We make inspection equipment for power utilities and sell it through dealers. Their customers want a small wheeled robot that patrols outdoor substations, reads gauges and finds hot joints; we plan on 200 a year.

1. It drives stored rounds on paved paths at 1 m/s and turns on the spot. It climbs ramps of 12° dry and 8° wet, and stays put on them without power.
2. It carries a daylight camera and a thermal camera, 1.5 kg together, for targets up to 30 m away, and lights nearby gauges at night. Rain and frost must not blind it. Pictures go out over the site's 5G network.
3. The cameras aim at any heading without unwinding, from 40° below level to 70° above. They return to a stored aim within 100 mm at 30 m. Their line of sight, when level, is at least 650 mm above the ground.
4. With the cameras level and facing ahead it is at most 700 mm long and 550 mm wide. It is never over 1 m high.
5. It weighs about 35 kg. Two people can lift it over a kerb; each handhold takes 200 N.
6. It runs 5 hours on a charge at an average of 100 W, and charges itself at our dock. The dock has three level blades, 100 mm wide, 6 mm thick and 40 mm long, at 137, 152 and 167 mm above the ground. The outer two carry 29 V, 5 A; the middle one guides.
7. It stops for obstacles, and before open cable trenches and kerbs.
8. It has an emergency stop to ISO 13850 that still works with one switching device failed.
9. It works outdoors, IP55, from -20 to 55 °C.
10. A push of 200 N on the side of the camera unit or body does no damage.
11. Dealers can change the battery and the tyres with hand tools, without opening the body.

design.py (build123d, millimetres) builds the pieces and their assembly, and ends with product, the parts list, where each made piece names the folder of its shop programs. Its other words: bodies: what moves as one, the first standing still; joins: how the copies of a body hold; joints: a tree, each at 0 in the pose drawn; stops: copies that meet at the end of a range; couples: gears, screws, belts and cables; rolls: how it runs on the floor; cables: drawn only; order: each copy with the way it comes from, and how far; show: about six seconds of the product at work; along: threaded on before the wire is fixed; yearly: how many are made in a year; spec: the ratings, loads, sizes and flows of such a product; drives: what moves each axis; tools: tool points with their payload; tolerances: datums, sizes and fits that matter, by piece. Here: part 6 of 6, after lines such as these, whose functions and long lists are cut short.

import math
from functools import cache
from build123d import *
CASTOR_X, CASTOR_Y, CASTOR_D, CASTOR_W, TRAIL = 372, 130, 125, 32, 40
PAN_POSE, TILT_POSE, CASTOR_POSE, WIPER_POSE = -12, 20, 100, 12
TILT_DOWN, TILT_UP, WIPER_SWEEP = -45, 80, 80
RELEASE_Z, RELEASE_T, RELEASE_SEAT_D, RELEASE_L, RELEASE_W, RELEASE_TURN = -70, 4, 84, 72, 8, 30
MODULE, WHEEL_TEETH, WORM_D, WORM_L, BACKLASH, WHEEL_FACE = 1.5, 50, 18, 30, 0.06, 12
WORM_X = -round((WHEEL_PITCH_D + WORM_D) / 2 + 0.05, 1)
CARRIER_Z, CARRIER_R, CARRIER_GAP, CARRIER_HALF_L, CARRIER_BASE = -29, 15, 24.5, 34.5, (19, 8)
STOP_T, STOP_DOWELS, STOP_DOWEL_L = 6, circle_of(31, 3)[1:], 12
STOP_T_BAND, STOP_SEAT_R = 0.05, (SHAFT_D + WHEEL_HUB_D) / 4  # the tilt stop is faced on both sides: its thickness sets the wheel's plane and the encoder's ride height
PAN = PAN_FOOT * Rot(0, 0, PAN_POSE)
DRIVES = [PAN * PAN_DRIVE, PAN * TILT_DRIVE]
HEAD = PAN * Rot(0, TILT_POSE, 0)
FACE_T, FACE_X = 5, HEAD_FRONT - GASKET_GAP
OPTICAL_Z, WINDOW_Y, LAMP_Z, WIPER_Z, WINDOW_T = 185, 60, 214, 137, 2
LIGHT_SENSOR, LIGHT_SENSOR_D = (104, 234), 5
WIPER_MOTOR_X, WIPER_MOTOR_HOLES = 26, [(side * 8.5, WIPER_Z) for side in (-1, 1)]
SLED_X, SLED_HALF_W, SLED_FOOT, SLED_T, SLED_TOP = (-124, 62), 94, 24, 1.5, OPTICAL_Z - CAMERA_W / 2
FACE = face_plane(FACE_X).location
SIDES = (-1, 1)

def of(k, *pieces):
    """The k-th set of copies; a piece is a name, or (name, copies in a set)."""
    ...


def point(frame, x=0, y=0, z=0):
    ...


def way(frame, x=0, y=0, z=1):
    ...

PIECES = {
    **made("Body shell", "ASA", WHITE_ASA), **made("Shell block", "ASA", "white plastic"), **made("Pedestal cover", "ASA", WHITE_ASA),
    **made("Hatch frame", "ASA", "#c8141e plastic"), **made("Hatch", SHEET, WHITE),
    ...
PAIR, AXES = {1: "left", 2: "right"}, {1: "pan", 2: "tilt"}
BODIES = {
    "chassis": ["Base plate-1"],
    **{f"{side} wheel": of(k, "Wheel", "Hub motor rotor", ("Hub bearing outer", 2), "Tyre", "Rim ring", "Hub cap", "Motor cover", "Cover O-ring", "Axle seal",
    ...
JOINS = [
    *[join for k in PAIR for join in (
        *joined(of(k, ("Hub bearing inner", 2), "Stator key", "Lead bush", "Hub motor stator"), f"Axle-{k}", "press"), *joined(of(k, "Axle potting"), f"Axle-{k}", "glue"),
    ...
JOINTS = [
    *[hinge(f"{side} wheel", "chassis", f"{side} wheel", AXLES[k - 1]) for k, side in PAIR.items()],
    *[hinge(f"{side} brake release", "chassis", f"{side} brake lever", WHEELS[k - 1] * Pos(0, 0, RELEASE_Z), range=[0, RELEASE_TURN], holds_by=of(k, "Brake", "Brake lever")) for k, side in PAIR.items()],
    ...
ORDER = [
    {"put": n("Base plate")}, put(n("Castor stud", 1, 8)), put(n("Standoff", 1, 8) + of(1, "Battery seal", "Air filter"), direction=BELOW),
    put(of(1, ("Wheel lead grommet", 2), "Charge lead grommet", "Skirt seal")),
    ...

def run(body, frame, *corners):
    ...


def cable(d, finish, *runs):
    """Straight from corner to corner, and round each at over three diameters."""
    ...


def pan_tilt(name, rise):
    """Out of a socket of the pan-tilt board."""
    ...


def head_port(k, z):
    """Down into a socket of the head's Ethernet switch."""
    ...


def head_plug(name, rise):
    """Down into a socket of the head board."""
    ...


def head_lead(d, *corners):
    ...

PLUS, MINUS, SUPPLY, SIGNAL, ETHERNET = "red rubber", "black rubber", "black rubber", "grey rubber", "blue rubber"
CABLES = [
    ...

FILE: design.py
    cable(2.5, SIGNAL, pan_tilt("pan encoder", 36), run("pan body", PAN, (-14, 22, -50), (-14, -46, -50)), run("pan body", DRIVES[0], (WORM_X - 6, -46, CARRIER_R + 6), (WORM_X - 6, -7, CARRIER_R + 5))),
    cable(2.5, SIGNAL, pan_tilt("tilt encoder", 16), run("pan body", DRIVES[1], (WORM_X - 6, -44, CARRIER_R + 6), (WORM_X - 6, -7, CARRIER_R + 5))),
    head_lead(3, (-32, -7, 139), (-32, -7, 162), (14, -16, 171), (14, -WINDOW_Y, 171), (-6, -WINDOW_Y, 171)),
    head_lead(2.5, (-32, 7, 139), (-32, 7, 176), (8, -16, 177), (8, -WINDOW_Y - 7, 171), (-6, -WINDOW_Y - 7, 171)),
    cable(3, ETHERNET, run("head", HEAD, (-26, -30, 136), (-12, -30, 136), (-6, -2, 136), (-6, -2, 194), *head_port(1, 194))),
    cable(3, ETHERNET, run("head", HEAD, (-44, WINDOW_Y, 171), (-32, WINDOW_Y, 171), (-30, WINDOW_Y, 196), *head_port(2, 196))),
    head_lead(2.5, *head_port(3, 204)[::-1], *head_plug("switch", 38)),
    head_lead(3, (-27, 26, 136), (-8, 16, 136), (0, 14, 186), *head_plug("encoder", 22)),
    head_lead(2.5, (-6, -WINDOW_Y + 7, 171), (4, -WINDOW_Y + 7, 171), (6, -50, 194), *head_plug("zoom", 30)),
    head_lead(2.5, (-44, WINDOW_Y - 7, 171), (-33, WINDOW_Y - 7, 171), (-28, 40, 200), *head_plug("thermal", 36)),
    head_lead(2.5, (-112, 14, LAMP_Z), (-112, 24, LAMP_Z), (-92, 22, LAMP_Z), *head_plug("lamp", 26)),
    head_lead(2.5, (FACE_X + 60, -WIPER_MOTOR_X, 144), (-70, -WIPER_MOTOR_X, 144), (-52, -16, 144), (-44, -16, 180), *head_plug("wiper", 20)),
    head_lead(2, point(FACE, *LIGHT_SENSOR, -3), point(FACE, *LIGHT_SENSOR, -20), (-60, -10, 228), (-46, 14, 170), (-46, 14, 143), (-37, 24, 138)),
    # the window heaters' flat tails pass between lens and face plate
    *[head_lead(0.5, point(FACE, -side * WINDOW_Y, OPTICAL_Z + 25, FACE_T - WINDOW_T), point(FACE, -side * WINDOW_Y, OPTICAL_Z + 25, -1), point(FACE, -side * WINDOW_Y, 222, -1),
                (-20, side * WINDOW_Y, 222), *head_plug(name, 40)) for side, name in zip(SIDES, ("zoom heat", "thermal heat"))],
]

product = {
    "name": "Substation inspection wheeled robot",
    "yearly": 200,
    "pieces": PIECES,
    "bodies": BODIES,
    "joins": JOINS,
    "joints": JOINTS,
    "stops": [
        *[{"joint": f"{side} brake release", "at": at, "between": of(k, "Brake lever", "Brake")} for k, side in PAIR.items() for at in (0, RELEASE_TURN)],
        *[{"joint": "tilt", "at": end - TILT_POSE, "between": ["Tilt stop-1", "Worm carrier-2"]} for end in (TILT_DOWN, TILT_UP)],
    ],
    "couples": [
        *[{"follows": f"{axis} worm", "drive": axis, "ratio": -WHEEL_TEETH, "between": of(k, "Worm", "Worm wheel")} for k, axis in AXES.items()],
        *[{"follows": f"{axis} motor", "drive": f"{axis} worm", "between": of(k, "Motor pulley", "Worm pulley"), "belt": f"Belt-{k}"} for k, axis in AXES.items()],
    ],
    "drives": [
        # level road takes 0.5 N m a wheel and a 15 degree ramp 7; the rated torque is for ramps, about a minute at a time, and the thermistor limits it
        *[{"joint": f"{side} wheel", "by": of(k, "Hub motor stator", "Hub motor rotor"), "rated": 8, "peak": 20, "speed": 540, "brake": True} for k, side in PAIR.items()],
        # 125:1 at 45% efficiency (greased, friction 0.09); at the driver's 1.33 A the stepper gives 0.15 N m at 1250 rpm, 0.27 N m at 625 rpm and 0.36 N m at a crawl
        {"joint": "pan", "by": of(1, "Stepper motor", "Stepper rotor"), "rated": 8, "peak": 20, "speed": 60},
        {"joint": "tilt", "by": of(2, "Stepper motor", "Stepper rotor"), "rated": 15, "peak": 20, "speed": 30},
        {"joint": "wiper", "by": of(1, "Wiper motor", "Wiper shaft"), "rated": 0.3, "peak": 0.6, "speed": 120},
    ],
    "tools": [{"on": "Camera sled-1", "at": point(HEAD, -60, 0, SLED_TOP), "payload_kg": 1.5}],
    "rolls": {"along": [-1, 0, 0], "wheels": [[f"{side} wheel", f"Tyre-{k}"] for k, side in PAIR.items()]},
    "tolerances": {
        "Tilt stop": {"datums": [[STOP_SEAT_R, 0, 0]], "features": [{"at": [STOP_SEAT_R, 0, STOP_T], "place": STOP_T_BAND}]},
        "together": [["Pan housing", "Worm carrier"]],
    },
    "cables": CABLES,
    "order": ORDER,
    "show": [
        {"move": {"left castor swivel": -CASTOR_POSE, "right castor swivel": -CASTOR_POSE}, "seconds": 0.5},
        {"move": {"roll": 500, "tilt": -TILT_POSE, **{f"{side} castor wheel": round(math.degrees(500 / (CASTOR_D / 2))) for side in PAIR.values()}}, "seconds": 1.5},
        {"move": {"pan": 105}, "seconds": 1},
        {"move": {"tilt": 35}, "seconds": 1},
        {"move": {"wiper": WIPER_SWEEP}, "seconds": 0.5},
        {"move": {"wiper": 0, "tilt": -TILT_POSE}, "seconds": 1},
        {"move": {"pan": -70, "tilt": -45}, "seconds": 1.5},
        {"move": {"pan": 0, "tilt": 0}, "seconds": 1},
    ],
    "spec": {"grams": 35000, "volts": 25.6, "watts": 100, "run_hours": 5, "ip": 55, "use": "outdoor", "celsius": [-20, 55],
             "hot": {"Demister-1": 50, "Battery-1": 45},  # the thermostat of the one and the protection board of the other cut the heat there
             "loads": [*[{"on": f"Handle-{k}", "newtons": 200, "way": [0, 0, 1]} for k in PAIR], {"on": "Head housing-1", "newtons": 200, "way": way(HEAD, 0, 1, 0)}]},
}
